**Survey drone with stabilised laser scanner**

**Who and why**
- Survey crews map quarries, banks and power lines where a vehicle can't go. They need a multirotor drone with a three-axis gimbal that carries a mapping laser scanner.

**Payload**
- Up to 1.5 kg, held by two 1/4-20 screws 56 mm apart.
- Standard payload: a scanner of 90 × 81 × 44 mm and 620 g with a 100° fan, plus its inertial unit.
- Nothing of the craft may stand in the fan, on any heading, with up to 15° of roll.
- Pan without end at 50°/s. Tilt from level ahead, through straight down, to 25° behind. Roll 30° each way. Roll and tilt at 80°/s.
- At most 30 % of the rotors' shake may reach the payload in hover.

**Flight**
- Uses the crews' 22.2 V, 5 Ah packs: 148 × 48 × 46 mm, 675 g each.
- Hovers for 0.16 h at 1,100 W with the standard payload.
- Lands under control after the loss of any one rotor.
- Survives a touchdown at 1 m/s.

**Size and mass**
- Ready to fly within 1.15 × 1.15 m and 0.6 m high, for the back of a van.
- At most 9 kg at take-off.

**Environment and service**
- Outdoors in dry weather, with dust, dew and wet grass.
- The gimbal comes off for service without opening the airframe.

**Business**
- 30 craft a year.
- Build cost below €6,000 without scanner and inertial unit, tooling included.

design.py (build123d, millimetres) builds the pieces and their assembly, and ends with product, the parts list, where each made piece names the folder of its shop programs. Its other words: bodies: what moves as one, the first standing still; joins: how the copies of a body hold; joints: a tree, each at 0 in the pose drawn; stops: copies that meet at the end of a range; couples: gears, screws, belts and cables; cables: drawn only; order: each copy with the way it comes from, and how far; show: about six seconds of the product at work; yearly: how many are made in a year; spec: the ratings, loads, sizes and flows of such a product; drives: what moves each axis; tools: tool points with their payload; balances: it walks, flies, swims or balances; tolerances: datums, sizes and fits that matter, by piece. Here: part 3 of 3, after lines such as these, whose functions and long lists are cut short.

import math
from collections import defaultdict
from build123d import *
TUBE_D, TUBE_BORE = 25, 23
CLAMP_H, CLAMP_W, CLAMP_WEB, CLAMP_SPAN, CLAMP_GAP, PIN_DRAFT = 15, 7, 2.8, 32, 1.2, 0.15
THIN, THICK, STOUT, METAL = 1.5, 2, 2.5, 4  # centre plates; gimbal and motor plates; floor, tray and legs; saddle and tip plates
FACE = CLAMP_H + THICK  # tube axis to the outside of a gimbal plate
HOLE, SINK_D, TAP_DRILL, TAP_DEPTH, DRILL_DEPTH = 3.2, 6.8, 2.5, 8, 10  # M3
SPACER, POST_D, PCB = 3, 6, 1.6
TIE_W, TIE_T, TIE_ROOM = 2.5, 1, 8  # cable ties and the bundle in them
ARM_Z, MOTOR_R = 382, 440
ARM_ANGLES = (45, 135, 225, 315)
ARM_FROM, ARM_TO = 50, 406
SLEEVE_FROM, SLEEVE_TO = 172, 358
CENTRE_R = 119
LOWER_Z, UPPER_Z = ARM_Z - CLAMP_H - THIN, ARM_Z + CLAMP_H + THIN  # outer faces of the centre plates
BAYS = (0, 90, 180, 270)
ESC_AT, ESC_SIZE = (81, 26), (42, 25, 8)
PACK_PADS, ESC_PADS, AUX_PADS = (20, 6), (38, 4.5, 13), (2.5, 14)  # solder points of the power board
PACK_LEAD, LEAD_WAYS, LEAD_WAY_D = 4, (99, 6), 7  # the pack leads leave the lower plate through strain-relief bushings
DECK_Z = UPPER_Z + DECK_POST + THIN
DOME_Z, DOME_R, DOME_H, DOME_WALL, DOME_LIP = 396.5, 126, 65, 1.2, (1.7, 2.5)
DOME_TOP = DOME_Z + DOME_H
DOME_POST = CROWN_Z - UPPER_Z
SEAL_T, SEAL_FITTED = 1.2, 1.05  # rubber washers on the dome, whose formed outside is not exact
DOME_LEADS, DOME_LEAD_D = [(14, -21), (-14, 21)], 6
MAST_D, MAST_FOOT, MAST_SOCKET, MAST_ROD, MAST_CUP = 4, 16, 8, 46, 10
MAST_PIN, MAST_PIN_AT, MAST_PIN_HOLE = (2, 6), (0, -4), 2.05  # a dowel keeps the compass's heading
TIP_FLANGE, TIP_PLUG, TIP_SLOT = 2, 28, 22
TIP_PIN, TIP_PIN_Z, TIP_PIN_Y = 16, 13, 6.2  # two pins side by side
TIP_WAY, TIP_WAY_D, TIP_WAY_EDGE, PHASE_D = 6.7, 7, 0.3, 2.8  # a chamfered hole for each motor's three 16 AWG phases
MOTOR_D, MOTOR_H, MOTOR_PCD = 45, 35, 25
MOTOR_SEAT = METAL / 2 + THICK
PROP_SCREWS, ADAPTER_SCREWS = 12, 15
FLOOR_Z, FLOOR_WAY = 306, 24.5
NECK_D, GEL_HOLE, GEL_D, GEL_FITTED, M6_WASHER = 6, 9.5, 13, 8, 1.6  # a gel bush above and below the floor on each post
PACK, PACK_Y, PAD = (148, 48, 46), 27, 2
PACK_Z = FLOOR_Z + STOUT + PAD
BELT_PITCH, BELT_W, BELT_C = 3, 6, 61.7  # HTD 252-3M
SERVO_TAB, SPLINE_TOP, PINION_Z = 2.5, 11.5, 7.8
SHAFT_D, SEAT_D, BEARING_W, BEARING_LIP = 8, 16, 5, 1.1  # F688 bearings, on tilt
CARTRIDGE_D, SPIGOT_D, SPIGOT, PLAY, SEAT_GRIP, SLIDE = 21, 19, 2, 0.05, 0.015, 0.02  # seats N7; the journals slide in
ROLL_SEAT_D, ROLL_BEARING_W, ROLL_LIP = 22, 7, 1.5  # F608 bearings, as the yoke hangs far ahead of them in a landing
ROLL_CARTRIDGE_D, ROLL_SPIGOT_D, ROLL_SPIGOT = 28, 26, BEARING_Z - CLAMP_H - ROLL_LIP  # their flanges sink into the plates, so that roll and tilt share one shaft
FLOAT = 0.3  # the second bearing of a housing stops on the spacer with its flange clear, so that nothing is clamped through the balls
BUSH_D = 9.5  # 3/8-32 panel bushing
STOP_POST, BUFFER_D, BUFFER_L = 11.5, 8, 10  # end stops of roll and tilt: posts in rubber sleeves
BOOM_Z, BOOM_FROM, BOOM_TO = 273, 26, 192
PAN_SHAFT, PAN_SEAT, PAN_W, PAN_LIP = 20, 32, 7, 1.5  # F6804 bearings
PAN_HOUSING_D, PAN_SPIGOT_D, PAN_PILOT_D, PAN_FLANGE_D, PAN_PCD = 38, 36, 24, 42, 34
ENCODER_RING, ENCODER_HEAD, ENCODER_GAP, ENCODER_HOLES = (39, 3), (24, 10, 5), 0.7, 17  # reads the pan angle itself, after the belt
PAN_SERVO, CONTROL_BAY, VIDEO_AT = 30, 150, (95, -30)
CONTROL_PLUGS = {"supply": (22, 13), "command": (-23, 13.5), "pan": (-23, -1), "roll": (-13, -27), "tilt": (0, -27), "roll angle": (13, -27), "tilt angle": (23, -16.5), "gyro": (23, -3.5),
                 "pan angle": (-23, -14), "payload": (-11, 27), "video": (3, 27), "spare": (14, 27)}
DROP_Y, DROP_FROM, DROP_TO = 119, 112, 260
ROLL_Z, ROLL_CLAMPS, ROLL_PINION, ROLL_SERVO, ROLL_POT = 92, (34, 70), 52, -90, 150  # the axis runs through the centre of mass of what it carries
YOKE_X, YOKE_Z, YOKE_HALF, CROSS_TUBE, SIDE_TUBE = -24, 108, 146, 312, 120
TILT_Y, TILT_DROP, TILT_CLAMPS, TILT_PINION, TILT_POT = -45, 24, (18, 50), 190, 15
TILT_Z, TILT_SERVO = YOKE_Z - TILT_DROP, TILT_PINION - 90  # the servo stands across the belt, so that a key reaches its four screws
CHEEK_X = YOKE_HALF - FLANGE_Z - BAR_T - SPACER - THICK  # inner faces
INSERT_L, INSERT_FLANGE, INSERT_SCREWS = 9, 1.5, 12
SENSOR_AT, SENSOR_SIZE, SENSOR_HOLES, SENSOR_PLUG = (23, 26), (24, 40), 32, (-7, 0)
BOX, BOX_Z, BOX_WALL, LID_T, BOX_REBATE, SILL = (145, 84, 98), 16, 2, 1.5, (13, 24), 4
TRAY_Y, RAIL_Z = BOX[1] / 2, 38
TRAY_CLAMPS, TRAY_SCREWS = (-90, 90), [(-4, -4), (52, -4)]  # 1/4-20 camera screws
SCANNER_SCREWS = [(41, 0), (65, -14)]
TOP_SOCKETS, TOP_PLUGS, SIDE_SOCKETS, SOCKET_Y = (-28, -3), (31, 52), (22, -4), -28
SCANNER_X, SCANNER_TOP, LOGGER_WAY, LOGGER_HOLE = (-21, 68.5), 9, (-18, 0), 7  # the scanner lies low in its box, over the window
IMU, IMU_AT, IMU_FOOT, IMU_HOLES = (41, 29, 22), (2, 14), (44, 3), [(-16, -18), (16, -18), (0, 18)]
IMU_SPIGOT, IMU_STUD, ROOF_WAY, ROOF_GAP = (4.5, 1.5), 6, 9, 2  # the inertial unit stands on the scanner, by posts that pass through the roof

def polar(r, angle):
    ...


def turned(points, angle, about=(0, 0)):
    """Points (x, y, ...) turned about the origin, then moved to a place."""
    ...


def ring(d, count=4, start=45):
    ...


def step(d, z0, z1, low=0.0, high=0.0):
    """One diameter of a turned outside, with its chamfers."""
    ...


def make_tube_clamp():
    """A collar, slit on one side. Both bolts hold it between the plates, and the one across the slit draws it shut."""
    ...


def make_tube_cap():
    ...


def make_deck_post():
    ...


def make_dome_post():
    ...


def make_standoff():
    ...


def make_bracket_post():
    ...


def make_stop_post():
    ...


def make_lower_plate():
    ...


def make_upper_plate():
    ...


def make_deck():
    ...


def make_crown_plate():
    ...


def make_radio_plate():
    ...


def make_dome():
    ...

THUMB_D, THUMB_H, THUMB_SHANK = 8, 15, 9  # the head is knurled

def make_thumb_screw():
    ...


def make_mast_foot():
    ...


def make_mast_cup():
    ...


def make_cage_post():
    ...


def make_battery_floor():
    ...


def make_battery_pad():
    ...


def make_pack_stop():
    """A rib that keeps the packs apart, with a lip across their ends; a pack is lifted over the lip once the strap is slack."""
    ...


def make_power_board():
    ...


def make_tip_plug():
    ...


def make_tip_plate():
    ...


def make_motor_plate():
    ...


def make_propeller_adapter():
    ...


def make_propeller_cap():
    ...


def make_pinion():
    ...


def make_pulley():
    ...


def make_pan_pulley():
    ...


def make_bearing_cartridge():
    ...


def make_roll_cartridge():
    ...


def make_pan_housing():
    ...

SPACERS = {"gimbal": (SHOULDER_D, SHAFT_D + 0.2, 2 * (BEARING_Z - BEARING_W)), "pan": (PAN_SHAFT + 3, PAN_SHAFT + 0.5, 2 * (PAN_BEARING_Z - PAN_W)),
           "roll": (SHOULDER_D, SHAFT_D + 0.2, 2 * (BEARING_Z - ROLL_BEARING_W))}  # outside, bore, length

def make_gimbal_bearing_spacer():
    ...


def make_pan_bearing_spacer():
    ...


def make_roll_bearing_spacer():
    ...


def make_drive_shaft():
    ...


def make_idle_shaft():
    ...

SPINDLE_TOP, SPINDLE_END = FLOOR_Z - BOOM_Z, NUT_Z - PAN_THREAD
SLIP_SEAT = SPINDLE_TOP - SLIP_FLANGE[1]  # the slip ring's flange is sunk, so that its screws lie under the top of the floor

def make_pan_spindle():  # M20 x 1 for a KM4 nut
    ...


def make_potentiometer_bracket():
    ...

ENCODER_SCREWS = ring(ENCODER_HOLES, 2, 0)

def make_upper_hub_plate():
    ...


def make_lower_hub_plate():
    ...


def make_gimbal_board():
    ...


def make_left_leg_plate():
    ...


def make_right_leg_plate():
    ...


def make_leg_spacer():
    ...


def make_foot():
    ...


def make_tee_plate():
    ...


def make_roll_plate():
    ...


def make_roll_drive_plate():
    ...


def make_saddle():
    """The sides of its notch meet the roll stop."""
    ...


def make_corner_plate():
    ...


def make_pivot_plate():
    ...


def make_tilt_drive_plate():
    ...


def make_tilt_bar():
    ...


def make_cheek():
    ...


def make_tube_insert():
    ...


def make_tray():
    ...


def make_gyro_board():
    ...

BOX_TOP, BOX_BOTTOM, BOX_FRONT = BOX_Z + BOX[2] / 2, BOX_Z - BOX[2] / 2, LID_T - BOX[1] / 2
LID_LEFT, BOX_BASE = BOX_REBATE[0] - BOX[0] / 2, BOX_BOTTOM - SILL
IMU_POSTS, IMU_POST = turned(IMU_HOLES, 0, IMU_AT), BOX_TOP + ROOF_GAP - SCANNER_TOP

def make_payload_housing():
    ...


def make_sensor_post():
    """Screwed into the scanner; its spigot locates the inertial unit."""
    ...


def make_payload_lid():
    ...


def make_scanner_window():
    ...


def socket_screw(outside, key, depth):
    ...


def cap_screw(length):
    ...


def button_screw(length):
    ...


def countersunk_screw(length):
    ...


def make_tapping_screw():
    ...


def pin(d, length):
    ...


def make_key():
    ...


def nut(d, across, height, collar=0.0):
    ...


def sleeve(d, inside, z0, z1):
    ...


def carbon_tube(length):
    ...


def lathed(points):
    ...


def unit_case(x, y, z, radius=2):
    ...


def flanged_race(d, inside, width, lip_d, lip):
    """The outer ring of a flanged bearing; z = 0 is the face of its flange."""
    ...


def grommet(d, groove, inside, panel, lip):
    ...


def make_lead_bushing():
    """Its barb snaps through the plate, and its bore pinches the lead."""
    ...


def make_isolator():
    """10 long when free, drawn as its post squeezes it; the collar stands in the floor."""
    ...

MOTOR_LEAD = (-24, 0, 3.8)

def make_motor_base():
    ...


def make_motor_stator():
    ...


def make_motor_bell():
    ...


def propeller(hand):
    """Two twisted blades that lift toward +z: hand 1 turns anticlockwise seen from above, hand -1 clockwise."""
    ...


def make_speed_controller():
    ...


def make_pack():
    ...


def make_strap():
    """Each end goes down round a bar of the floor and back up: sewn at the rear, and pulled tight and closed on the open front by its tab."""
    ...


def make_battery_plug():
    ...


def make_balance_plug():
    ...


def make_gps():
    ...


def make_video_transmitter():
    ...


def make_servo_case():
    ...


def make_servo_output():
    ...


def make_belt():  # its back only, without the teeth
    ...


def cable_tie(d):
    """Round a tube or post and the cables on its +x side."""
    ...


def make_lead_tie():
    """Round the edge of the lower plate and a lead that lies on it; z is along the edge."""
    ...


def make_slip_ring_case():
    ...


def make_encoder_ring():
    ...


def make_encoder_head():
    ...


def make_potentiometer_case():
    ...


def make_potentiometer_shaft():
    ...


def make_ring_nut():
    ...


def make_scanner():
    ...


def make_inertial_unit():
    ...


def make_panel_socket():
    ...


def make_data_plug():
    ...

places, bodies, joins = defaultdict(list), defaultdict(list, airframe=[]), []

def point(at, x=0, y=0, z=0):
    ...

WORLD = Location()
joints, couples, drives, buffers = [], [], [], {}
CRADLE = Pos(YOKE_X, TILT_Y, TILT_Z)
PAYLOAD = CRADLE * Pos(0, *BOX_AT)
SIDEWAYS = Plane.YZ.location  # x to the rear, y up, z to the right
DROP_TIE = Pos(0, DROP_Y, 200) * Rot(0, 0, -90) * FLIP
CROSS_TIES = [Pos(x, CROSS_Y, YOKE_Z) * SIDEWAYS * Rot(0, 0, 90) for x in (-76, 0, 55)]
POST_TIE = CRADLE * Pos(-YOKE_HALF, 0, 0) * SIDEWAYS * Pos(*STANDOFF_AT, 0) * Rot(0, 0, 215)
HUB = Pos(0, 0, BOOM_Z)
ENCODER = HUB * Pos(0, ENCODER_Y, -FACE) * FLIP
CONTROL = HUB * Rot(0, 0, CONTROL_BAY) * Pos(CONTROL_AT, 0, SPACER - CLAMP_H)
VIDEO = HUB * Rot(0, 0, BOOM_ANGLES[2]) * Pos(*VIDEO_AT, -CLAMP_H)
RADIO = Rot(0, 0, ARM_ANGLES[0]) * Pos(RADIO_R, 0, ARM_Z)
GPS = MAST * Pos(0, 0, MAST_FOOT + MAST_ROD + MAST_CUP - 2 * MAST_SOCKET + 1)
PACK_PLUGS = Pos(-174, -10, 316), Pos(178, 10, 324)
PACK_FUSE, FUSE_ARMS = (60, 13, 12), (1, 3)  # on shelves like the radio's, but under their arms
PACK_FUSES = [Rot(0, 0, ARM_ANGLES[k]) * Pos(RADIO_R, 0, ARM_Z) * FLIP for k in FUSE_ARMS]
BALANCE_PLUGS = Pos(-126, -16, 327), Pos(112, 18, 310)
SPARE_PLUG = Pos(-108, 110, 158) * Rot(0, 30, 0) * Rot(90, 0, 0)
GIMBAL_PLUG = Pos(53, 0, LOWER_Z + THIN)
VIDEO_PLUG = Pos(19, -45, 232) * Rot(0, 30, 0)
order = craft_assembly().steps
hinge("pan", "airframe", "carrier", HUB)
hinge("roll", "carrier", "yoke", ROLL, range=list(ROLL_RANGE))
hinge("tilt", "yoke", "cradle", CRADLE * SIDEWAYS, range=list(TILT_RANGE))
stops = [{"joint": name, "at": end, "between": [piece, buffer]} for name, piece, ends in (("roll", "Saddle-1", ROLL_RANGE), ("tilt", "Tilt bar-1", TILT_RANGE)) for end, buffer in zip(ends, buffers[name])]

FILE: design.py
# ================================================================ cables
# Rails:
#   22.2 V, 155 A peak, 50 A in hover: two packs in parallel, each through its plug, a 200 A fuse and 12 AWG leads to the power board. The plugs are the isolator.
#   22.2 V, 19 A peak each, fused at 30 A: power board to the eight speed controllers by 16 AWG pairs; three phases from each to its motor inside the arm.
#   22.2 V, 0.8 A, fused at 2 A: power board to the 5 V regulator.
#   22.2 V, 2 A, fused at 3 A: power board through the gimbal plug and three ways a pole of the slip ring to the gimbal board,
#     which has a header each for the 6 V regulator, the scanner, the video transmitter and the spare outlet.
#   5 V, 3 A: regulator to the flight computer, which feeds the receiver, the telemetry radio and the GPS puck. The scanner feeds the inertial unit.
#   6 V, 5 A: gimbal regulator to the gimbal board and on to the three servos; 3.3 V from that board to both potentiometers, the pan encoder and the gyro board.
# Signals: the flight computer drives each speed controller by a lead of its own, and the gimbal board through the slip ring.
#   Two more ways of the slip ring carry the GPS puck's position and time pulse to that board, and on in the scanner's supply cable to its logger and the inertial unit.
#   The logger's screen goes to the ground by the video transmitter.
# Stop: the radio disarms the speed controllers; loss of the link or a low pack starts a landing.
# The packs have no protection circuit of their own: the fuses, the low-voltage landing and a balance charger guard them.
# Signal leads and gimbal leads have several cores, and most are drawn as one cable without their plugs
cables = []
RED, DARK, ORANGE, PALE = "#c0281e rubber", "black rubber", "#d9731e rubber", "white rubber"


def on(body, at, *spots):
    return [(body, (at * Pos(*spot)).position) for spot in spots]


def cable(d, finish, *runs):
    """A smooth cable through the points of its runs."""
    stops, through = [stop for run in runs for stop in run], []
    for k, (body, p) in enumerate(stops):
        legs = [b - a for a, b in ((stops[max(k - 1, 0)][1], p), (p, stops[min(k + 1, len(stops) - 1)][1])) if a != b]
        way = sum((leg / leg.length**2 for leg in legs), Vector()).normalized()
        through.append([body, [round(v, 1) for v in p], [round(v, 3) for v in way]])
    cables.append({"d": d, "finish": finish, "through": through})


def air(*spots):
    return on("airframe", WORLD, *spots)


def plug(name):
    """Up from a header of the gimbal board."""
    return on("carrier", CONTROL, (*CONTROL_PLUGS[name], PCB), (*CONTROL_PLUGS[name], PCB + 9))


def harness(name, k):
    """From a header across the gimbal board, and down beside the rear boom as the k-th lead of the bundle."""
    x, y = CONTROL_PLUGS[name]
    across = on("carrier", CONTROL, (x * 0.6, y - 14, 20)) * (y > -10) + on("carrier", CONTROL, (x * 0.6, -14, 21)) * (y > 20)
    return plug(name) + across + on("carrier", WORLD, (-35 - 3 * k, 72 + 1.7 * k, 276), (-30 - 2.6 * k, 86 + k, 252))


def bundled(body, tie, d, k):
    """Through a cable tie along its z, at the k-th of four places in the bundle."""
    x, y = polar(2.2, 90 * k)
    return on(body, tie, *[((d + TIE_ROOM) / 2 + x, y, z) for z in (-3, 3)])


def over_the_roll_axis(side, k):
    """From the tie on the drop tube, in a slack loop that bows forward to the tie above the roll axis, and over the saddle's clamps to one side."""
    return (on("carrier", WORLD, (-14 + k, 90 + k, 232), (k - 1, 97, 215)) + bundled("carrier", DROP_TIE, TUBE_D, k) + on("carrier", WORLD, (-side, 92 + k, 181))
            + on("yoke", WORLD, (-8 * side, 62 + 2 * k, 165), (-20 * side, 58 + 2 * k, 141)) + bundled("yoke", CROSS_TIES[1], TUBE_D, k)[::side]
            + on("yoke", WORLD, (20 * side, 71 + 2.5 * k, 131), (36 * side, 71 + 2.5 * k, 131)) + bundled("yoke", CROSS_TIES[1 + side], TUBE_D, k)[::side])


def along_the_right_tube(n):
    x = YOKE_X + YOKE_HALF + 2 * n
    return on("yoke", WORLD, (78, 74 + 2 * n, 131), (x - 18, 52 + 2 * n, 132), (x, 10, 132), (x, -20, 132))


def under_the_tilt_axis(k):
    """Along the left tube to the tie on its standoff, inward where bar and cheek never come, and onto the cradle close to its axis."""
    x, n = YOKE_X - YOKE_HALF, 3.5 * k - 7
    return (on("yoke", WORLD, (-98, 75 + n, 125), (-120, 73 + n, 132), (x + 12, 50 + n, 132), (x - 2 + n, 8, 132), (x - 5 + n, -28, 132), (x - 6 + n, -62, 124), (x - 11 + n / 4, -75, 100))
            + bundled("yoke", POST_TIE, POST_D, k) + on("yoke", WORLD, (x + 11, -77 + n, 74), (x + 22, -74 + n, 63), (x + 37, -70 + n, 62))
            + on("cradle", CRADLE, (-96 + n, -8, -10)))


def phases(*runs):
    """Three leads laid together."""
    stops = [stop for run in runs for stop in run]
    across = [Vector(0, 0, 1).cross(b - a).normalized() for (_, a), (_, b) in zip(stops[:1] + stops, stops[1:] + stops[-1:])]
    for u, v in ring(1.18 * PHASE_D, 3, 90 if stops[-1][1].Z > ARM_Z else 270):
        cable(PHASE_D, DARK, [(body, p + side * u + Vector(0, 0, v)) for (body, p), side in zip(stops, across)])


def down_to_the_slip_ring(d, finish, n):
    """From the gimbal plug through a window of the lower plate, and in the gap that the ribs keep between the packs."""
    cable(d, finish, on("airframe", GIMBAL_PLUG, (7, 2.5 * n, 2.5), (15, 2 * n, 1), (19 + 2 * n, 0, -6), (12 + n, 0, -15 - 2 * n)),
          air((24 + n, 0, FLOOR_Z + 32 - 2 * n), (5 + 2 * n, 0, FLOOR_Z + 18), (2.5 * n, 0, FLOOR_Z)))


def servo_lead(*runs):
    """Ground, 6 V and signal, side by side."""
    for n, colour in ((-1, DARK), (0, RED), (1, ORANGE)):
        cable(1.2, colour, [(body, p + Vector(0.7, 0.5, 0.7) * n) for run in runs for body, p in run])


for a in ARM_ANGLES:
    for s in (1, -1):  # phases to the upper and the lower motor
        z = s * TIP_WAY
        phases(on("airframe", Rot(0, 0, a) * Pos(0, 0, ARM_Z), (55, s * 30, -11), (48, s * 24.5, -8.5), (40, s * 18.5, 2 * s - 4), (37, s * 8, 3.5 * s - 1.5), (44, s, 4.5 * s), (ARM_FROM + 6, 0, 4.5 * s),
                  (ARM_TO - 60, 0, z), (ARM_TO - 30, 0, z), (ARM_TO + TIP_FLANGE, 0, z), (MOTOR_R + MOTOR_LEAD[0], 0, s * (MOTOR_SEAT + MOTOR_LEAD[2]))))
for a in BAYS:
    bay, end = Rot(0, 0, a) * Pos(0, 0, LOWER_Z + THIN), ESC_AT[0] + ESC_SIZE[0] / 2
    for s in (1, -1):
        for colour, y, pad in ((DARK, ESC_AT[1] - 10.5, ESC_PADS[1]), (RED, ESC_AT[1] + 10.5, ESC_PADS[2])):
            loop = [(end + 3, s * y, 4.2), (end + 11, s * (y - 2), 13), (end + 2, s * (y - 4), 22)]
            if (a, s, colour) == (270, -1, RED):  # one lead lies along the front edge, under a tie
                loop = [(end + 8, s * y, 4.5), (end + 15.5, -28, 6), (end + 14.5, -13, 6), (CENTRE_R - 4.5, -2, 6), (CENTRE_R - 6, 7, 8), (end + 2, 7, 19), (88, -3, 26)]
            cable(2.8, colour, on("airframe", bay, (end, s * y, 4), *loop, (70, s * (pad + 3), 25), (48, s * pad, 24), (ESC_PADS[0], s * pad, 14), (ESC_PADS[0], s * pad, SPACER + PCB)))
        x, y = turned([(56, s * 8)], a)[0]
        toward = math.copysign(1, y)
        cable(1.6, ORANGE, on("airframe", bay, (66, s * 21, ESC_SIZE[2]), (64, s * 18, 15), (59, s * 7, 27), (55, s * 6, 36)),
              air(*[(x * 0.7, toward * 17, DECK_Z - 7)] * (a in (0, 180)), (x * 0.3, toward * 33, DECK_Z - 6), (x * 0.25, toward * 33, DECK_Z + 3), (x * 0.25, toward * 29, DECK_Z + 8), (x * 0.25, toward * 23, DECK_Z + 9)))
for s, at, lead, fuse in zip((-1, 1), PACK_PLUGS, BALANCE_PLUGS, PACK_FUSES):
    x, y, z = at.position
    for colour, n in ((RED, 1), (DARK, -1)):
        pad = n * PACK_PADS[1]
        cable(PACK_LEAD, colour, air((s * PACK[0] / 2, s * PACK_Y + 5 * n, PACK_Z + 38), (s * 92, s * (PACK_Y + 3) + 5 * n, PACK_Z + 37), (s * 135, y + s * (32 + 3 * n), z + 14 + 2 * n),
                             (x + s * (4 * n - 8), y + s * (26 + 3 * n), z + 2), (x + s * 4 * n, y + s * 10, z)))
        way, out = LEAD_WAYS[0], n * LEAD_WAYS[1]
        board = on("airframe", Pos(0, 0, LOWER_Z), (s * PACK_PADS[0], pad, THIN + SPACER + PCB), (s * (PACK_PADS[0] + 4), n * 7, 15), (s * 34, n * 8.7, 19), (s * 48, n * 8.7, 19),
                   (s * (way - 14), out, 18), (s * (way - 4), out, 13.5), (s * way, out, 4), (s * way, out, -2))
        plug_end = air((x + s * 4 * n, y - s * 10, z))
        if colour == RED:  # through the fuse
            half, mid = PACK_FUSE[0] / 2, FACE + PACK_FUSE[2] / 2
            cable(PACK_LEAD, colour, board, air((s * (way + 8), out + 1, LOWER_Z - 13), (s * (way + 31), -s * 8, LOWER_Z - 14.5)),  # slack enough to be lifted clear of the packs
                  on("airframe", fuse, (-half - 18, -45, mid + 5), (-half - 21, -15, mid + 3), (-half - 11, -2.5, mid + 1), (-half, 0, mid)))
            cable(PACK_LEAD, colour, on("airframe", fuse, (half, 0, mid), (half + 14, -6, mid + 2), (half + 9, -45, mid + 14)), air((x + s * 4, y - s * 30, z + 3)), plug_end)
        else:
            cable(PACK_LEAD, colour, board, air((s * (way + 5), out - s * 2, LOWER_Z - 14), (s * 135, y - s * (26 + 3 * n), z + 14 + 2 * n), (x + s * (4 * n - 8), y - s * (26 + 3 * n), z + 2)), plug_end)
    x, y, z = lead.position
    cable(2.4, "#8a5a3a rubber", air((s * PACK[0] / 2, y, PACK_Z + 9), (s * 82, y, PACK_Z + 12), ((x + s * 76) / 2, y, max(z, PACK_Z + 9) + 2), (x - s * 9, y, z), (x - s * 4, y, z)))
top, low = LOWER_Z + THIN + SPACER + PCB, LOWER_Z + THIN + SPACER
for colour, n in ((RED, 1), (DARK, -1)):
    x = n * AUX_PADS[0]
    cable(1.6, colour, air((x, -AUX_PADS[1], top), (x, -AUX_PADS[1], UPPER_Z - 4), (x, -26, UPPER_Z + 6), (x, -34, DECK_Z), (x, -36, DECK_Z + 4), (x, -41, DECK_Z + 6)))  # 5 V regulator
    cable(1.6, colour, air((x, AUX_PADS[1], low), (x + 3, 12, LOWER_Z - 1), (x + 14, 4 + x, LOWER_Z - 1), (34, x, LOWER_Z + 2)), on("airframe", GIMBAL_PLUG, (-7, x, 2.5)))  # to the gimbal plug
    down_to_the_slip_ring(1.6, colour, n)
cable(2, ORANGE, air((0, 23, DECK_Z + 5), (0, 31, DECK_Z + 1), (0, 28, DECK_Z - 7), (0, 10, UPPER_Z - 2), (0, 0, top + 8), (0, 0, low), (6, 0, LOWER_Z - 1.5), (20, 0, LOWER_Z), (34, 0, LOWER_Z + 2)),
      on("airframe", GIMBAL_PLUG, (-7, 0, 2.5)))  # gimbal commands, position and time pulse
down_to_the_slip_ring(2, ORANGE, 0)
cable(2, DARK, air((10, -41, DECK_Z + 8), (10, -32, DECK_Z + 12), (10, -23, DECK_Z + 13)))  # regulator to flight computer
cable(2, DARK, air((10, 41, DECK_Z + 11), (10, 32, DECK_Z + 13), (10, 23, DECK_Z + 13)))  # receiver
cable(1.2, DARK, air((-10, 54, DECK_Z + 14), (-11, 48, DECK_Z + 26), (DOME_LEADS[1][0], 26, DOME_TOP - 16), (*DOME_LEADS[1], DOME_TOP - 5), (*DOME_LEADS[1], DOME_TOP + 3)))  # its aerial
cable(3, "#55585e rubber", on("airframe", GPS, (0, -32, 4.5), (1, -38, 2), (5, -41, -8), (11, -31, -28)),  # GPS, with a loop that lets the dome be lifted clear and the lead be unplugged
      air((DOME_LEADS[0][0], -22, DOME_TOP + 14), (*DOME_LEADS[0], DOME_TOP + 3), (*DOME_LEADS[0], DOME_TOP - 6), (26, -34, DECK_Z + 26), (58, -38, DECK_Z + 22), (78, 0, DECK_Z + 22),
          (60, 40, DECK_Z + 24), (28, 36, DECK_Z + 32), (13, 16, DECK_Z + 28), (12, 12, DECK_Z + 16)))
cable(2, DARK, on("airframe", RADIO, (-13, -6, 24), (-20, -9, 22), (-26, -20, 10), (-42, -27, 7)), air((92, 30, UPPER_Z - 6), (84, 16, UPPER_Z + 4), (48, 14, DECK_Z + 8), (20, 14, DECK_Z + 8)))  # telemetry

BAY = HUB * Rot(0, 0, CONTROL_BAY)
cable(3, DARK, on("carrier", BAY, (0, 0, SLIP_SEAT - 26), (0, 0, SPINDLE_END + 1), (5, 0, -38), (19, 0, -39), (32, 0, -26), (33, 0, -8), (33.5, 0.5, 0), (38.5, 7, 7)), plug("command")[::-1])
cable(1.6, DARK, on("carrier", ENCODER, (-ENCODER_HEAD[0] / 2, 0, 3)), on("carrier", BAY, (25, -10, -22), (32, -6, -21), (34, -5, -10), (35, -8, 4), (41, -13, 5)), plug("pan angle")[::-1])
servo_lead(plug("pan"), on("carrier", HUB, (*polar(36, 140), 6), (*polar(25, 118), 2), (*polar(23.2, 90), 0), (*polar(25, 62), -2), (*polar(37, 36), -7), (*polar(BELT_C - 10, PAN_SERVO), -9)))
servo_lead(harness("roll", 0), on("carrier", WORLD, (-32, 118, 225), (-37, 124, 195), (-38, 118, ROLL_Z + 58)))
cable(3, RED, harness("supply", 5), on("carrier", WORLD, (-41, 106, 224), (-37, 109, ROLL_Z + 106)))  # 22.2 V out and 6 V back
cable(2, DARK, harness("roll angle", 3), on("carrier", WORLD, (-44, 132, 222), (-28, 166, 165), (-6, 173, 120), (0, 173, ROLL_Z + 11)))
side = YOKE_X + YOKE_HALF
servo_lead(harness("tilt", 1), over_the_roll_axis(1, 2), along_the_right_tube(1), on("yoke", WORLD, (side - 2, -62, 124), (side - 6, -86, 100), (side - 8, -88, 70), (side - 8, -94, 55), (side - 8, -102, 55), (side - 8, -104, 63)))
cable(2.2, DARK, harness("tilt angle", 4), over_the_roll_axis(1, 0), along_the_right_tube(-1), on("yoke", WORLD, (side + 18, -32, 134), (side + 47, -36, 118), (side + 54, TILT_Y, TILT_Z + 11)))
cable(2.4, DARK, harness("gyro", 6), over_the_roll_axis(-1, 1), under_the_tilt_axis(1),
      on("cradle", CRADLE * SIDEWAYS * Pos(*SENSOR_AT, SPACER + PCB - CHEEK_X), (-13, -19, 15), (SENSOR_PLUG[0], -6, 17), (*SENSOR_PLUG, 8), (*SENSOR_PLUG, 0)))
socket = LID_LEFT - 27
cable(3, DARK, harness("payload", 2), over_the_roll_axis(-1, 3), under_the_tilt_axis(3),  # the scanner's supply, position and time pulse
      on("cradle", PAYLOAD, (socket - 10, 4, 14), (socket - 17, -14, SIDE_SOCKETS[0]), (socket - 11, SOCKET_Y + 1, SIDE_SOCKETS[0]), (socket, SOCKET_Y, SIDE_SOCKETS[0])))

cable(2.8, DARK, on("carrier", VIDEO, (-30, 0, 6), (-37, -4, 5)), on("carrier", WORLD, (29, -72, 256), (28, -66, 242), (20, 0, 216), (3, 60, 187)), on("yoke", WORLD, (-28, 72, 162), (-46, 94, 143), (-62, 88, 131)),
      bundled("yoke", CROSS_TIES[0], TUBE_D, 2)[::-1], under_the_tilt_axis(2),
      on("cradle", PAYLOAD, (socket - 8, -3, 7), (socket - 18, -13, 7), (socket - 19, -23, 0), (socket - 10, SOCKET_Y, SIDE_SOCKETS[1]), (socket, SOCKET_Y, SIDE_SOCKETS[1])))  # video
cable(2, RED, plug("video"), on("carrier", WORLD, (-80, 2, 274), (-88, -2, 258), (-74, -10, 246), (-30, -36, 240), (2, -45, 224)), on("carrier", VIDEO_PLUG, (0, 0, -7), (0, 0, 0)))
cable(2, RED, on("carrier", VIDEO_PLUG, (0, 0, 14), (0, -2, 20)), on("carrier", WORLD, (35, -60, 256)), on("carrier", VIDEO, (-34, -5, 11), (-23, -3, 15)))
cable(1, DARK, on("carrier", VIDEO, (23, -3, 6), (30, -9, 2), (24, -14, -9), (0, -14, -11), (-20, -13, -6), (-28, -8, 1), (-23, -3, 2)))  # its channel lead, looped under it
cable(4, PALE, on("cradle", PAYLOAD, (TOP_PLUGS[1] + 8, SOCKET_Y, BOX_TOP + 24), (69, SOCKET_Y - 8, BOX_TOP + 18), (77.5, SOCKET_Y - 14, 48), (87, SOCKET_Y - 10, 14),
                  (86, LOGGER_WAY[0] - 4, LOGGER_WAY[1]), (BOX[0] / 2 + 2, *LOGGER_WAY), (SCANNER_X[1], *LOGGER_WAY)))  # logger
for z, end in zip(SIDE_SOCKETS, (4, -4)):  # from the sockets to the scanner, inside the housing; they are plugged in from the open front
    for colour, y in ((RED, SOCKET_Y - 1), (DARK, SOCKET_Y + 1)):
        cable(1.6, colour, on("cradle", PAYLOAD, (LID_LEFT + 6, y, z), (LID_LEFT + 14, y, z), (SCANNER_X[0] - 8, y, end), (SCANNER_X[0], y, end)))
for x in TOP_SOCKETS + TOP_PLUGS:
    end = max(x, SCANNER_X[0] + 8)
    cable(3, DARK, on("cradle", PAYLOAD, (x, SOCKET_Y, BOX_TOP - 6), (x, SOCKET_Y + 2, BOX_TOP - 16), ((x + end) / 2, SOCKET_Y + 12, 34), (end, SOCKET_Y + 2, SCANNER_TOP + 10), (end, SOCKET_Y, SCANNER_TOP)))
cable(2.4, DARK, on("cradle", PAYLOAD, (TOP_SOCKETS[1], SOCKET_Y + 4.5, BOX_TOP + 21), (TOP_SOCKETS[1], -12, BOX_TOP + 20), (TOP_SOCKETS[1], IMU_AT[1] - IMU[1] / 2, BOX_TOP + 17)))  # inertial unit
for colour, n in ((RED, 1), (DARK, -1)):  # spare outlet for other payloads
    cable(2, colour, plug("spare"), on("carrier", WORLD, (-88 + n, 34, 280), (-82 + 2 * n, 74, 264), (-88 + 2 * n, 102, 200)), on("carrier", SPARE_PLUG, (4 * n, 22, 0), (4 * n, 10, 0)))


def copies(piece, shape):
    return [at * shape for at in places[piece]]


if __name__ == "__main__":
    assembly = Compound(children=[
        *copies("Tube clamp", make_tube_clamp()),  # Tube clamp
        *copies("Tube cap", make_tube_cap()),  # Tube cap
        *copies("Lower plate", make_lower_plate()),  # Lower plate
        *copies("Upper plate", make_upper_plate()),  # Upper plate
        *copies("Deck", make_deck()),  # Deck
        *copies("Crown plate", make_crown_plate()),  # Crown plate
        *copies("Radio plate", make_radio_plate()),  # Radio plate
        *copies("Battery floor", make_battery_floor()),  # Battery floor
        *copies("Battery pad", make_battery_pad()),  # Battery pad
        *copies("Pack stop", make_pack_stop()),  # Pack stop
        *copies("Deck post", make_deck_post()),  # Deck post
        *copies("Dome post", make_dome_post()),  # Dome post
        *copies("Cage post", make_cage_post()),  # Cage post
        *copies("Dome", make_dome()),  # Dome
        *copies("Thumb screw", make_thumb_screw()),  # Thumb screw
        *copies("Mast foot", make_mast_foot()),  # Mast foot
        *copies("Mast cup", make_mast_cup()),  # Mast cup
        *copies("Power board", make_power_board()),  # Power board
        *copies("Tip plug", make_tip_plug()),  # Tip plug
        *copies("Tip plate", make_tip_plate()),  # Tip plate
        *copies("Motor plate", make_motor_plate()),  # Motor plate
        *copies("Propeller adapter", make_propeller_adapter()),  # Propeller adapter
        *copies("Propeller cap", make_propeller_cap()),  # Propeller cap
        *copies("Pan spindle", make_pan_spindle()),  # Pan spindle
        *copies("Pan housing", make_pan_housing()),  # Pan housing
        *copies("Pan pulley", make_pan_pulley()),  # Pan pulley
        *copies("Pinion", make_pinion()),  # Pinion
        *copies("Upper hub plate", make_upper_hub_plate()),  # Upper hub plate
        *copies("Lower hub plate", make_lower_hub_plate()),  # Lower hub plate
        *copies("Gimbal board", make_gimbal_board()),  # Gimbal board
        *copies("Left leg plate", make_left_leg_plate()),  # Left leg plate
        *copies("Right leg plate", make_right_leg_plate()),  # Right leg plate
        *copies("Foot", make_foot()),  # Foot
        *copies("Leg spacer", make_leg_spacer()),  # Leg spacer
        *copies("Tee plate", make_tee_plate()),  # Tee plate
        *copies("Roll plate", make_roll_plate()),  # Roll plate
        *copies("Roll drive plate", make_roll_drive_plate()),  # Roll drive plate
        *copies("Bearing cartridge", make_bearing_cartridge()),  # Bearing cartridge
        *copies("Roll cartridge", make_roll_cartridge()),  # Roll cartridge
        *copies("Gimbal bearing spacer", make_gimbal_bearing_spacer()),  # Gimbal bearing spacer
        *copies("Pan bearing spacer", make_pan_bearing_spacer()),  # Pan bearing spacer
        *copies("Roll bearing spacer", make_roll_bearing_spacer()),  # Roll bearing spacer
        *copies("Drive shaft", make_drive_shaft()),  # Drive shaft
        *copies("Idle shaft", make_idle_shaft()),  # Idle shaft
        *copies("Pulley", make_pulley()),  # Pulley
        *copies("Potentiometer bracket", make_potentiometer_bracket()),  # Potentiometer bracket
        *copies("Bracket post", make_bracket_post()),  # Bracket post
        *copies("Stop post", make_stop_post()),  # Stop post
        *copies("Saddle", make_saddle()),  # Saddle
        *copies("Corner plate", make_corner_plate()),  # Corner plate
        *copies("Pivot plate", make_pivot_plate()),  # Pivot plate
        *copies("Tilt drive plate", make_tilt_drive_plate()),  # Tilt drive plate
        *copies("Standoff", make_standoff()),  # Standoff
        *copies("Tilt bar", make_tilt_bar()),  # Tilt bar
        *copies("Cheek", make_cheek()),  # Cheek
        *copies("Tube insert", make_tube_insert()),  # Tube insert
        *copies("Tray", make_tray()),  # Tray
        *copies("Gyro board", make_gyro_board()),  # Gyro board
        *copies("Payload housing", make_payload_housing()),  # Payload housing
        *copies("Payload lid", make_payload_lid()),  # Payload lid
        *copies("Sensor post", make_sensor_post()),  # Sensor post
        *copies("Scanner window", make_scanner_window()),  # Scanner window
        *copies("Arm tube", carbon_tube(ARM_TO - ARM_FROM)),  # Arm tube
        *copies("Leg boom", carbon_tube(BOOM_TO - BOOM_FROM)),  # Leg boom
        *copies("Drop tube", carbon_tube(DROP_TO - DROP_FROM)),  # Drop tube
        *copies("Cross tube", carbon_tube(CROSS_TUBE)),  # Cross tube
        *copies("Side tube", carbon_tube(SIDE_TUBE)),  # Side tube
        *copies("Payload tube", carbon_tube(2 * (CHEEK_X - INSERT_FLANGE))),  # Payload tube
        *copies("Mast rod", sleeve(MAST_D, 2, 0, MAST_ROD)),  # Mast rod
        *copies("Arm sleeve", sleeve(TUBE_D + 1, TUBE_D, 0, SLEEVE_TO - SLEEVE_FROM)),  # Arm sleeve
        *copies("Motor base", make_motor_base()),  # Motor base
        *copies("Motor stator", make_motor_stator()),  # Motor stator
        *copies("Motor bell", make_motor_bell()),  # Motor bell
        *copies("Upper propeller", propeller(1)),  # Upper propeller
        *copies("Lower propeller", propeller(-1)),  # Lower propeller
        *copies("Speed controller", make_speed_controller()),  # Speed controller
        *copies("Battery pack", make_pack()),  # Battery pack
        *copies("Battery plug", make_battery_plug()),  # Battery plug
        *copies("Pack fuse", unit_case(*PACK_FUSE)),  # Pack fuse
        *copies("Balance plug", make_balance_plug()),  # Balance plug
        *copies("Gimbal plug", unit_case(14, 18, 5, 1)),  # Gimbal plug
        *copies("Video plug", unit_case(7, 4, 14, 1)),  # Video plug
        *copies("Battery strap", make_strap()),  # Battery strap
        *copies("Flight computer", unit_case(40, 46, 16, 4)),  # Flight computer
        *copies("Receiver", unit_case(34, 26, 14)),  # Receiver
        *copies("Regulator", unit_case(34, 26, 11)),  # Regulator
        *copies("Gimbal regulator", unit_case(22, 28, 10)),  # Gimbal regulator
        *copies("Telemetry radio", unit_case(26, 24, 50)),  # Telemetry radio
        *copies("Video transmitter", make_video_transmitter()),  # Video transmitter
        *copies("GPS puck", make_gps()),  # GPS puck
        *copies("Isolator", make_isolator()),  # Isolator
        *copies("Stop buffer", sleeve(BUFFER_D, POST_D - 0.2, 0, BUFFER_L)),  # Stop buffer
        *copies("Lead bushing", make_lead_bushing()),  # Lead bushing
        *copies("Roof grommet", grommet(11.5, ROOF_WAY, POST_D, BOX_WALL, 1.5)),  # Roof grommet
        *copies("Lead grommet", grommet(9, DOME_LEAD_D, 3.4, DOME_WALL, 1.8)),  # Lead grommet
        *copies("Wall grommet", grommet(10, LOGGER_HOLE, 4, BOX_WALL, 1.8)),  # Wall grommet
        *copies("Cable tie", cable_tie(TUBE_D)),  # Cable tie
        *copies("Small cable tie", cable_tie(POST_D)),  # Small cable tie
        *copies("White cable tie", make_lead_tie()),  # White cable tie
        *copies("Rubber washer", sleeve(9, HOLE, -SEAL_T, 0)),  # Rubber washer
        *copies("Servo case", make_servo_case()),  # Servo case
        *copies("Servo output", make_servo_output()),  # Servo output
        *copies("Pan servo case", make_servo_case()),  # Pan servo case
        *copies("Pan servo output", make_servo_output()),  # Pan servo output
        *copies("Belt", make_belt()),  # Belt
        *copies("Potentiometer case", make_potentiometer_case()),  # Potentiometer case
        *copies("Potentiometer shaft", make_potentiometer_shaft()),  # Potentiometer shaft
        *copies("Slip ring case", make_slip_ring_case()),  # Slip ring case
        *copies("Slip ring rotor", lathed([(0, -26), (2.5, -26), (2.5, -17.9), (4, -17.9), (4, -2.1), (0, -2.1)])),  # Slip ring rotor
        *copies("Encoder ring", make_encoder_ring()),  # Encoder ring
        *copies("Encoder head", make_encoder_head()),  # Encoder head
        *copies("Gimbal bearing outer ring", flanged_race(SEAT_D, 10.7, BEARING_W, 18, BEARING_LIP)),  # Gimbal bearing outer ring
        *copies("Gimbal bearing inner ring", sleeve(10.6, SHAFT_D, -BEARING_W, 0)),  # Gimbal bearing inner ring
        *copies("Roll bearing outer ring", flanged_race(ROLL_SEAT_D, 12.1, ROLL_BEARING_W, 25, ROLL_LIP)),  # Roll bearing outer ring
        *copies("Roll bearing inner ring", sleeve(12, SHAFT_D, -ROLL_BEARING_W, 0)),  # Roll bearing inner ring
        *copies("Pan bearing outer ring", flanged_race(PAN_SEAT, 24.1, PAN_W, 35, PAN_LIP)),  # Pan bearing outer ring
        *copies("Pan bearing inner ring", sleeve(24, PAN_SHAFT, -PAN_W, 0)),  # Pan bearing inner ring
        *copies("Ring nut", make_ring_nut()),  # Ring nut
        *copies("Laser scanner", make_scanner()),  # Laser scanner
        *copies("Inertial unit", make_inertial_unit()),  # Inertial unit
        *copies("Panel socket", make_panel_socket()),  # Panel socket
        *copies("Data plug", make_data_plug()),  # Data plug
        *copies("Panel nut", nut(BUSH_D, 12.7, 2.4)),  # Panel nut
        *copies("Camera screw", socket_screw(step(6.35, -12.7, 0, 0.6) + [(5.5, 0), (5.5, 0.8), (4.5, 2.4), (2.6, 3.4)], 4, 2)),  # Camera screw
        *copies("Spacer", sleeve(POST_D, HOLE, 0, SPACER)),  # Spacer
        *copies("Catch washer", sleeve(12, HOLE, 0, 1)),  # Catch washer
        *copies("Shaft washer", sleeve(9, HOLE, 0, 0.8)),  # Shaft washer
        *copies("Propeller washer", sleeve(12, 6.4, 0, M6_WASHER)),  # Propeller washer
        *copies("Post washer", sleeve(12, 6.4, 0, M6_WASHER)),  # Post washer
        *copies("Propeller nut", nut(6, 10, 5.2, 1.8)),  # Propeller nut
        *copies("Lock nut", nut(3, 5.5, 2.4, 1.6)),  # Lock nut
        *copies("Brass insert", sleeve(4, 3, -5, 0)),  # Brass insert
        *copies("Tip pin", pin(3, TIP_PIN)),  # Tip pin
        *copies("Mast pin", pin(*MAST_PIN)),  # Mast pin
        *copies("Key", make_key()),  # Key
        *copies("Tapping screw", make_tapping_screw()),  # Tapping screw
        *copies("Set screw, thread lock", socket_screw(step(3, -5, 0, 0.35), 1.5, 1.5)),  # Set screw, thread lock
        *copies("Clamp bolt", cap_screw(40)),  # Clamp bolt
        *copies("Bolt M3x35, thread lock", cap_screw(35)),  # Bolt M3x35, thread lock
        *copies("Bolt M3x14", cap_screw(14)),  # Bolt M3x14
        *copies("Bolt M3x10, thread lock", cap_screw(10)),  # Bolt M3x10, thread lock
        *copies("Countersunk screw, thread lock", countersunk_screw(16)),  # Countersunk screw, thread lock
        *copies("Balance screw", countersunk_screw(16)),  # Balance screw
        *copies("Screw M3x14", button_screw(14)),  # Screw M3x14
        *copies("Screw M3x12", button_screw(12)),  # Screw M3x12
        *copies("Propeller screw, thread lock", button_screw(12)),  # Propeller screw, thread lock
        *copies("Screw M3x10, thread lock", button_screw(10)),  # Screw M3x10, thread lock
        *copies("Screw M3x10", button_screw(10)),  # Screw M3x10
        *copies("Screw M3x8, thread lock", button_screw(8)),  # Screw M3x8, thread lock
        *copies("Screw M3x6, thread lock", button_screw(6)),  # Screw M3x6, thread lock
    ])


# ================================================================ the product
ALU, STRONG_ALU, LAMINATE, BLACK, CARBON = "aluminium 6061-T6", "aluminium 7075-T6", "carbon fibre", "#1b1b1f anodised", "#1d1e22 plastic"
MOTOR = "sensorless brushless outrunner motor 4014, 400 rpm/V, 22.2 V 600 W"
SERVO = "continuous-rotation digital servo 6 V, 0.8 N m, 0.15 s per 60 degrees, 25-tooth spline"
WINCH = "continuous digital servo with magnetic encoder 6 V, 0.8 N m, 25-tooth spline"
POT = "precision potentiometer 5k, 22 mm, 340 degrees"
SLIP_RING = "capsule slip ring 12.5 mm with flange, 12 ways of 2 A"
RING_ENCODER = "absolute magnetic ring encoder 39 x 20, 3.3 V, pulse-width output"


def thread(male, d, start, end, pitch=0.5):
    return {"male": male, "d": d, "pitch": pitch, "from": list(start), "to": list(end)}


def made(name, material, finish, *threads):
    return {"folder": name.lower().replace(" ", "_"), "material": material, "finish": finish, **({"threads": threads} if threads else {})}


def bought(name, finish, grams, **more):
    return {"bought": name, "finish": finish, "grams": grams, **more}


def tube(length):
    return bought(f"roll-wrapped carbon tube 25 x 23, {length:g} long", CARBON, round(0.117 * length, 1), material="carbon fibre")


def faced(r, low, high, *features):
    """A length that sets the float of a bearing."""
    return {"datums": [[r, 0, low]], "features": [{"at": [r, 0, high], "place": 0.05}, *features]}


SPLINE_THREAD = [thread(False, 3, (0, 0, SPLINE_TOP), (0, 0, SPLINE_TOP - 6))]
BUSH_THREAD = [thread(True, BUSH_D, (0, 0, 0), (0, 0, -6), 0.8)]
SCANNER_THREADS = ([thread(False, 3, (x, BOX_FRONT, z), (x, BOX_FRONT + 8, z)) for x, z in SCANNER_SCREWS]
                   + [thread(False, 6.35, (x, TRAY_Y - BOX_WALL, z), (x, TRAY_Y - 12, z), 1.27) for x, z in TRAY_SCREWS]
                   + [thread(False, 3, (x, y, SCANNER_TOP), (x, y, SCANNER_TOP - TAP_DEPTH)) for x, y in IMU_POSTS])


def flying(turns, **gimbal):
    return {**{j["name"]: 360 * turns * (1 if "upper" in j["name"] else -1) for j in joints if "rotor" in j["name"]}, **gimbal}


product = {
    "name": "Coaxial octocopter drone with three-axis gimbal",
    "yearly": 30,
    "pieces": {
        **{row[0]: made(*row) for row in [
            ("Tube clamp", "PA6-GF30", "black plastic"),
            ("Tube cap", "PVC", "black plastic"),
            ("Lower plate", LAMINATE, CARBON),
            ("Upper plate", LAMINATE, CARBON),
            ("Deck", LAMINATE, CARBON),
            ("Crown plate", "phenolic laminate", CARBON),
            ("Radio plate", "phenolic laminate", CARBON),
            ("Battery floor", STRONG_ALU, BLACK),
            ("Battery pad", "foam", "black foam"),
            ("Deck post", ALU, "aluminium"),
            ("Dome post", ALU, "aluminium", thread(False, 3, (0, 0, DOME_POST), (0, 0, DOME_POST - TAP_DEPTH))),
            ("Cage post", ALU, "aluminium"),
            ("Dome", "ASA", "#0b1020 plastic"),
            ("Thumb screw", STRONG_ALU, BLACK, thread(True, 3, (0, 0, -1.5), (0, 0, -THUMB_SHANK))),
            ("Mast foot", ALU, "aluminium"),
            ("Mast cup", ALU, "aluminium"),
            ("Power board", "FR4", "green"),
            ("Tip plug", ALU, BLACK),
            ("Tip plate", ALU, BLACK),
            ("Motor plate", LAMINATE, CARBON),
            ("Propeller adapter", ALU, "aluminium"),
            ("Propeller cap", ALU, BLACK),
            ("Pan spindle", ALU, "aluminium"),
            ("Pan housing", ALU, BLACK),
            ("Pan pulley", ALU, BLACK),
            ("Pinion", ALU, "aluminium"),
            ("Upper hub plate", LAMINATE, CARBON),
            ("Lower hub plate", LAMINATE, CARBON),
            ("Gimbal board", "FR4", "green"),
            ("Left leg plate", STRONG_ALU, "#26262a paint"),
            ("Right leg plate", STRONG_ALU, "#26262a paint"),
            ("Foot", "acetal (POM)", "black plastic"),
            ("Tee plate", LAMINATE, CARBON),
            ("Roll plate", LAMINATE, CARBON),
            ("Roll drive plate", LAMINATE, CARBON),
            ("Bearing cartridge", ALU, BLACK),
            ("Roll cartridge", ALU, BLACK),
            ("Gimbal bearing spacer", ALU, "aluminium"),
            ("Pan bearing spacer", ALU, "aluminium"),
            ("Roll bearing spacer", ALU, "aluminium"),
            ("Drive shaft", "alloy steel 42CrMo4", "zinc steel"),  # bar as sold, hardened and tempered
            ("Idle shaft", "alloy steel 42CrMo4", "zinc steel"),
            ("Pulley", ALU, BLACK),
            ("Potentiometer bracket", "phenolic laminate", CARBON),
            ("Bracket post", ALU, BLACK),
            ("Saddle", ALU, BLACK),
            ("Corner plate", LAMINATE, CARBON),
            ("Pivot plate", LAMINATE, CARBON),
            ("Tilt drive plate", LAMINATE, CARBON),
            ("Standoff", ALU, "aluminium"),
            ("Tilt bar", ALU, BLACK),
            ("Cheek", LAMINATE, CARBON),
            ("Tube insert", ALU, BLACK),
            ("Tray", LAMINATE, CARBON),
            ("Gyro board", "FR4", "green"),
            ("Payload housing", "PA12", "#252c40 plastic"),
            ("Payload lid", "aluminium 5052-H32", "#39435a paint"),
            ("Scanner window", "acrylic", "clear"),
            ("Pack stop", "PA12", "black plastic"),
            ("Leg spacer", "PA12", "black plastic"),
            ("Stop post", ALU, "aluminium"),
            ("Sensor post", ALU, "aluminium", thread(True, 3, (0, 0, -1.5), (0, 0, -IMU_STUD))),
        ]},
        "Arm tube": tube(ARM_TO - ARM_FROM),
        "Leg boom": tube(BOOM_TO - BOOM_FROM),
        "Drop tube": tube(DROP_TO - DROP_FROM),
        "Cross tube": tube(CROSS_TUBE),
        "Side tube": tube(SIDE_TUBE),
        "Payload tube": tube(2 * (CHEEK_X - INSERT_FLANGE)),
        "Mast rod": bought("pultruded carbon tube 4 x 2", CARBON, 1, material="carbon fibre"),
        "Arm sleeve": bought("heat-shrink tubing 32 mm, orange", "#ff6a14 plastic", 7, material="HDPE"),
        "Motor base": bought(MOTOR, "#8b9099 paint", 32, threads=[thread(False, 3, (x, y, 0), (x, y, 4.5)) for x, y in ring(MOTOR_PCD)]),
        "Motor stator": bought(MOTOR, "copper", 72),
        "Motor bell": bought(MOTOR, "#17171c paint", 46, threads=[thread(False, 3, (x, y, MOTOR_H), (x, y, MOTOR_H - 6)) for x, y in ring(PROP_SCREWS, 2, 0) + ring(ADAPTER_SCREWS, 2, 90)]),
        "Upper propeller": bought("carbon propeller 15 x 5, anticlockwise", "#3a414b plastic", 21, material="carbon fibre"),
        "Lower propeller": bought("carbon propeller 15 x 5, clockwise", "#3a414b plastic", 21, material="carbon fibre"),
        "Speed controller": bought("brushless speed controller 40 A, 6S", "#5a1216 plastic", 26),
        "Battery pack": bought("LiPo battery 6S 22.2 V 5 Ah 35C with balance lead", "#d9c21e plastic", 675),
        "Battery plug": bought("T plug and socket, 60 A lasting, 100 A in bursts", "#b3222a plastic", 7),
        "Pack fuse": bought("bolt-down fuse 200 A 32 V with two M5 lugs, in a shrink sleeve", "black plastic", 25),
        "Balance plug": bought("balance plug JST-XH 7 way", "white plastic", 0.8),
        "Gimbal plug": bought("latching plug and socket 6 way, 3 A", "white plastic", 1.5),
        "Video plug": bought("plug and socket JST-RCY 2 way, 3 A", "#b3222a plastic", 0.5),
        "Battery strap": bought("hook-and-loop strap 18 wide with a sewn loop and a pull tab", "black fabric", 6, material="fabric", flexible=True),
        "Flight computer": bought("flight controller 5 V 2 W with gyros and barometer, on damping tape", "#b9bcc2 paint", 60),
        "Receiver": bought("radio control receiver 2.4 GHz 5 V", "black plastic", 16),
        "Regulator": bought("step-down regulator 26 V to 5 V 3 A with pack voltage sense", "#1d3f8f plastic", 18),
        "Gimbal regulator": bought("step-down regulator 26 V to 6 V 5 A", "black plastic", 14),
        "Telemetry radio": bought("telemetry radio 868 MHz 5 V with inside aerial", "black plastic", 28),
        "Video transmitter": bought("video transmitter 5.8 GHz 7 to 26 V 2 W with patch aerial", "#6e6150 paint", 22),
        "GPS puck": bought("GPS receiver with compass and time pulse 5 V", "#10182c plastic", 30),
        "Isolator": bought("silicone gel bush 13 x 6, 6 N/mm", "#c9cbd0 rubber", 1, material="silicone"),
        "Stop buffer": bought("rubber sleeve 6 x 8 x 10", "black rubber", 0.3, material="rubber EPDM"),
        "Lead bushing": bought("strain-relief bushing for a 4 mm lead, 7 mm hole", "black rubber", 0.4, material="TPE"),
        "Roof grommet": bought("rubber grommet 6 x 9 x 2", "black rubber", 0.4, material="rubber EPDM"),
        "Lead grommet": bought("rubber grommet 3.4 x 6 x 1.2", "black rubber", 0.3, material="rubber EPDM"),
        "Wall grommet": bought("rubber grommet 4 x 7 x 2", "black rubber", 0.4, material="rubber EPDM"),
        "Cable tie": bought("cable tie 2.5 x 140, weatherproof", "black plastic", 0.4, material="PA6", flexible=True),
        "Small cable tie": bought("cable tie 2.5 x 100, weatherproof", "black plastic", 0.3, material="PA6", flexible=True),
        "White cable tie": bought("cable tie 2.5 x 100, natural", "white plastic", 0.2, material="PA6", flexible=True),
        "Rubber washer": bought("rubber washer 3.2 x 9 x 1.2", "black rubber", 0.1, material="rubber EPDM"),
        "Servo case": bought(SERVO, "#16161c plastic", 50),
        "Servo output": bought(SERVO, "brass", 1.5, threads=SPLINE_THREAD),
        "Pan servo case": bought(WINCH, "#16161c plastic", 50),
        "Pan servo output": bought(WINCH, "brass", 1.5, threads=SPLINE_THREAD),
        "Belt": bought("toothed belt HTD 252-3M, 6 wide", "black rubber", 4, material="rubber CR"),
        "Potentiometer case": bought(POT, "#6f7a80 plastic", 13, threads=[thread(True, BUSH_D, (0, 0, 0), (0, 0, -5.5), 0.8)]),
        "Potentiometer shaft": bought(POT, "stainless steel", 3),
        "Slip ring case": bought(SLIP_RING, "black plastic", 9),
        "Slip ring rotor": bought(SLIP_RING, "brass", 3),
        "Encoder ring": bought(RING_ENCODER, "stainless steel", 12),
        "Encoder head": bought(RING_ENCODER, "black plastic", 3, threads=[thread(False, 3, (x, y, 0), (x, y, ENCODER_HEAD[2])) for x, y in ENCODER_SCREWS]),
        "Gimbal bearing outer ring": bought("flanged ball bearing F688-2Z, 8 x 16 x 5", "steel", 3),
        "Gimbal bearing inner ring": bought("flanged ball bearing F688-2Z, 8 x 16 x 5", "steel", 1.4),
        "Roll bearing outer ring": bought("flanged ball bearing F608-2Z, 8 x 22 x 7", "steel", 9),
        "Roll bearing inner ring": bought("flanged ball bearing F608-2Z, 8 x 22 x 7", "steel", 4),
        "Pan bearing outer ring": bought("flanged ball bearing F6804-2Z, 20 x 32 x 7", "steel", 13),
        "Pan bearing inner ring": bought("flanged ball bearing F6804-2Z, 20 x 32 x 7", "steel", 7),
        "Ring nut": bought("bearing lock nut KM4, M20 x 1, thread lock", "steel", 19, threads=[thread(False, PAN_SHAFT, (0, 0, 0), (0, 0, 6), 1)]),
        "Laser scanner": bought("mapping laser scanner with data logger and its video output, 100 degree fan downward, 9 to 27 V 10 W", "#30343c paint", 620, threads=SCANNER_THREADS),
        "Inertial unit": bought("inertial unit 5 V with inputs for GNSS position and time pulse", "#161c48 paint", 50),
        "Panel socket": bought("round panel socket 3/8-32 with its plug", "chrome", 12, threads=BUSH_THREAD),
        "Data plug": bought("data socket 3/8-32 with its plug", "white plastic", 8, threads=BUSH_THREAD),
        "Panel nut": bought("panel nut 3/8-32, thread lock", "steel", 1.3, threads=[thread(False, BUSH_D, (0, 0, 0), (0, 0, 2.4), 0.8)]),
        "Camera screw": bought("button head screw 1/4-20 x 1/2, thread lock", "stainless steel", 4, threads=[thread(True, 6.35, (0, 0, 0), (0, 0, -12.7), 1.27)]),
        "Spacer": bought("round spacer 6 x 3.2 x 3", "aluminium", 0.2, material="aluminium 6061-T6"),
        "Catch washer": bought("penny washer 3.2 x 12 x 1", "stainless steel", 0.8),
        "Shaft washer": bought("washer DIN 9021 M3", "stainless steel", 0.3),
        "Propeller washer": {"bought": "ISO7089 M6"},
        "Post washer": {"bought": "ISO7089 M6"},
        "Propeller nut": {"bought": "ISO7040 M6"},
        "Lock nut": {"bought": "ISO10511 M3"},
        "Brass insert": {"bought": "INSERT M3x5"},
        "Tip pin": {"bought": "ISO2338 3x16"},
        "Mast pin": {"bought": "ISO2338 2x6"},
        "Key": bought("parallel key DIN 6885 A 2 x 2 x 10", "steel", 0.3, material="steel C45"),
        "Tapping screw": {"bought": "TAPPING 2.9x9.5"},
        "Balance screw": {"bought": "ISO10642 M3x16"},
        "Set screw, thread lock": {"bought": "ISO4026 M3x5"},
        "Clamp bolt": {"bought": "ISO4762 M3x40"},
        "Bolt M3x35, thread lock": {"bought": "ISO4762 M3x35"},
        "Bolt M3x14": {"bought": "ISO4762 M3x14"},
        "Bolt M3x10, thread lock": {"bought": "ISO4762 M3x10"},
        "Countersunk screw, thread lock": {"bought": "ISO10642 M3x16"},
        "Screw M3x14": {"bought": "ISO7380 M3x14"},
        "Screw M3x12": {"bought": "ISO7380 M3x12"},
        "Propeller screw, thread lock": {"bought": "ISO7380 M3x12"},
        "Screw M3x10, thread lock": {"bought": "ISO7380 M3x10"},
        "Screw M3x10": {"bought": "ISO7380 M3x10"},
        "Screw M3x8, thread lock": {"bought": "ISO7380 M3x8"},
        "Screw M3x6, thread lock": {"bought": "ISO7380 M3x6"},
    },
    "bodies": bodies,
    "joins": joins,
    "joints": joints,
    "stops": stops,
    "couples": couples,
    "drives": drives,
    "cables": cables,
    "order": order,
    "tolerances": {
        **{name: faced((d + spigot) / 4, -CLAMP_H - depth, CLAMP_H + depth - FLOAT, {"at": [(d - SEAT_GRIP) / 2, 0, 0], "size": "JS7"})
           for name, d, spigot, depth in (("Bearing cartridge", SEAT_D, SPIGOT_D, SPIGOT), ("Roll cartridge", ROLL_SEAT_D, ROLL_SPIGOT_D, ROLL_SPIGOT), ("Pan housing", PAN_SEAT, PAN_SPIGOT_D, SPIGOT))},
        **{f"{name.capitalize()} bearing spacer": faced((d + inside) / 4, -length / 2, length / 2) for name, (d, inside, length) in SPACERS.items()},
        **{name: {"features": [{"at": [(d - SLIDE) / 2, 0, 0], "size": "js7"}]} for name, d in (("Drive shaft", SHAFT_D), ("Idle shaft", SHAFT_D), ("Pan spindle", PAN_SHAFT))},
    },
    "tools": [{"on": "Tray-1", "at": point(PAYLOAD, 0, TRAY_Y, RAIL_Z / 2), "payload_kg": 1.5}],
    "balances": True,
    "show": [
        {"move": flying(3), "seconds": 1, "steady": True},
        {"move": flying(7, pan=60, tilt=-45), "seconds": 1.3, "steady": True},
        {"move": flying(11, pan=120, tilt=-90), "seconds": 1.3, "steady": True},
        {"move": flying(15, pan=60, tilt=0, roll=-12), "seconds": 1.3, "steady": True},
        {"move": flying(19, pan=0, tilt=25, roll=12), "seconds": 1.3, "steady": True},
        {"move": flying(22, tilt=0, roll=0), "seconds": 1, "steady": True},
    ],
    "spec": {"grams": 6500, "volts": 22.2, "watts": 1100, "run_hours": 0.16, "use": "outdoor"},
}
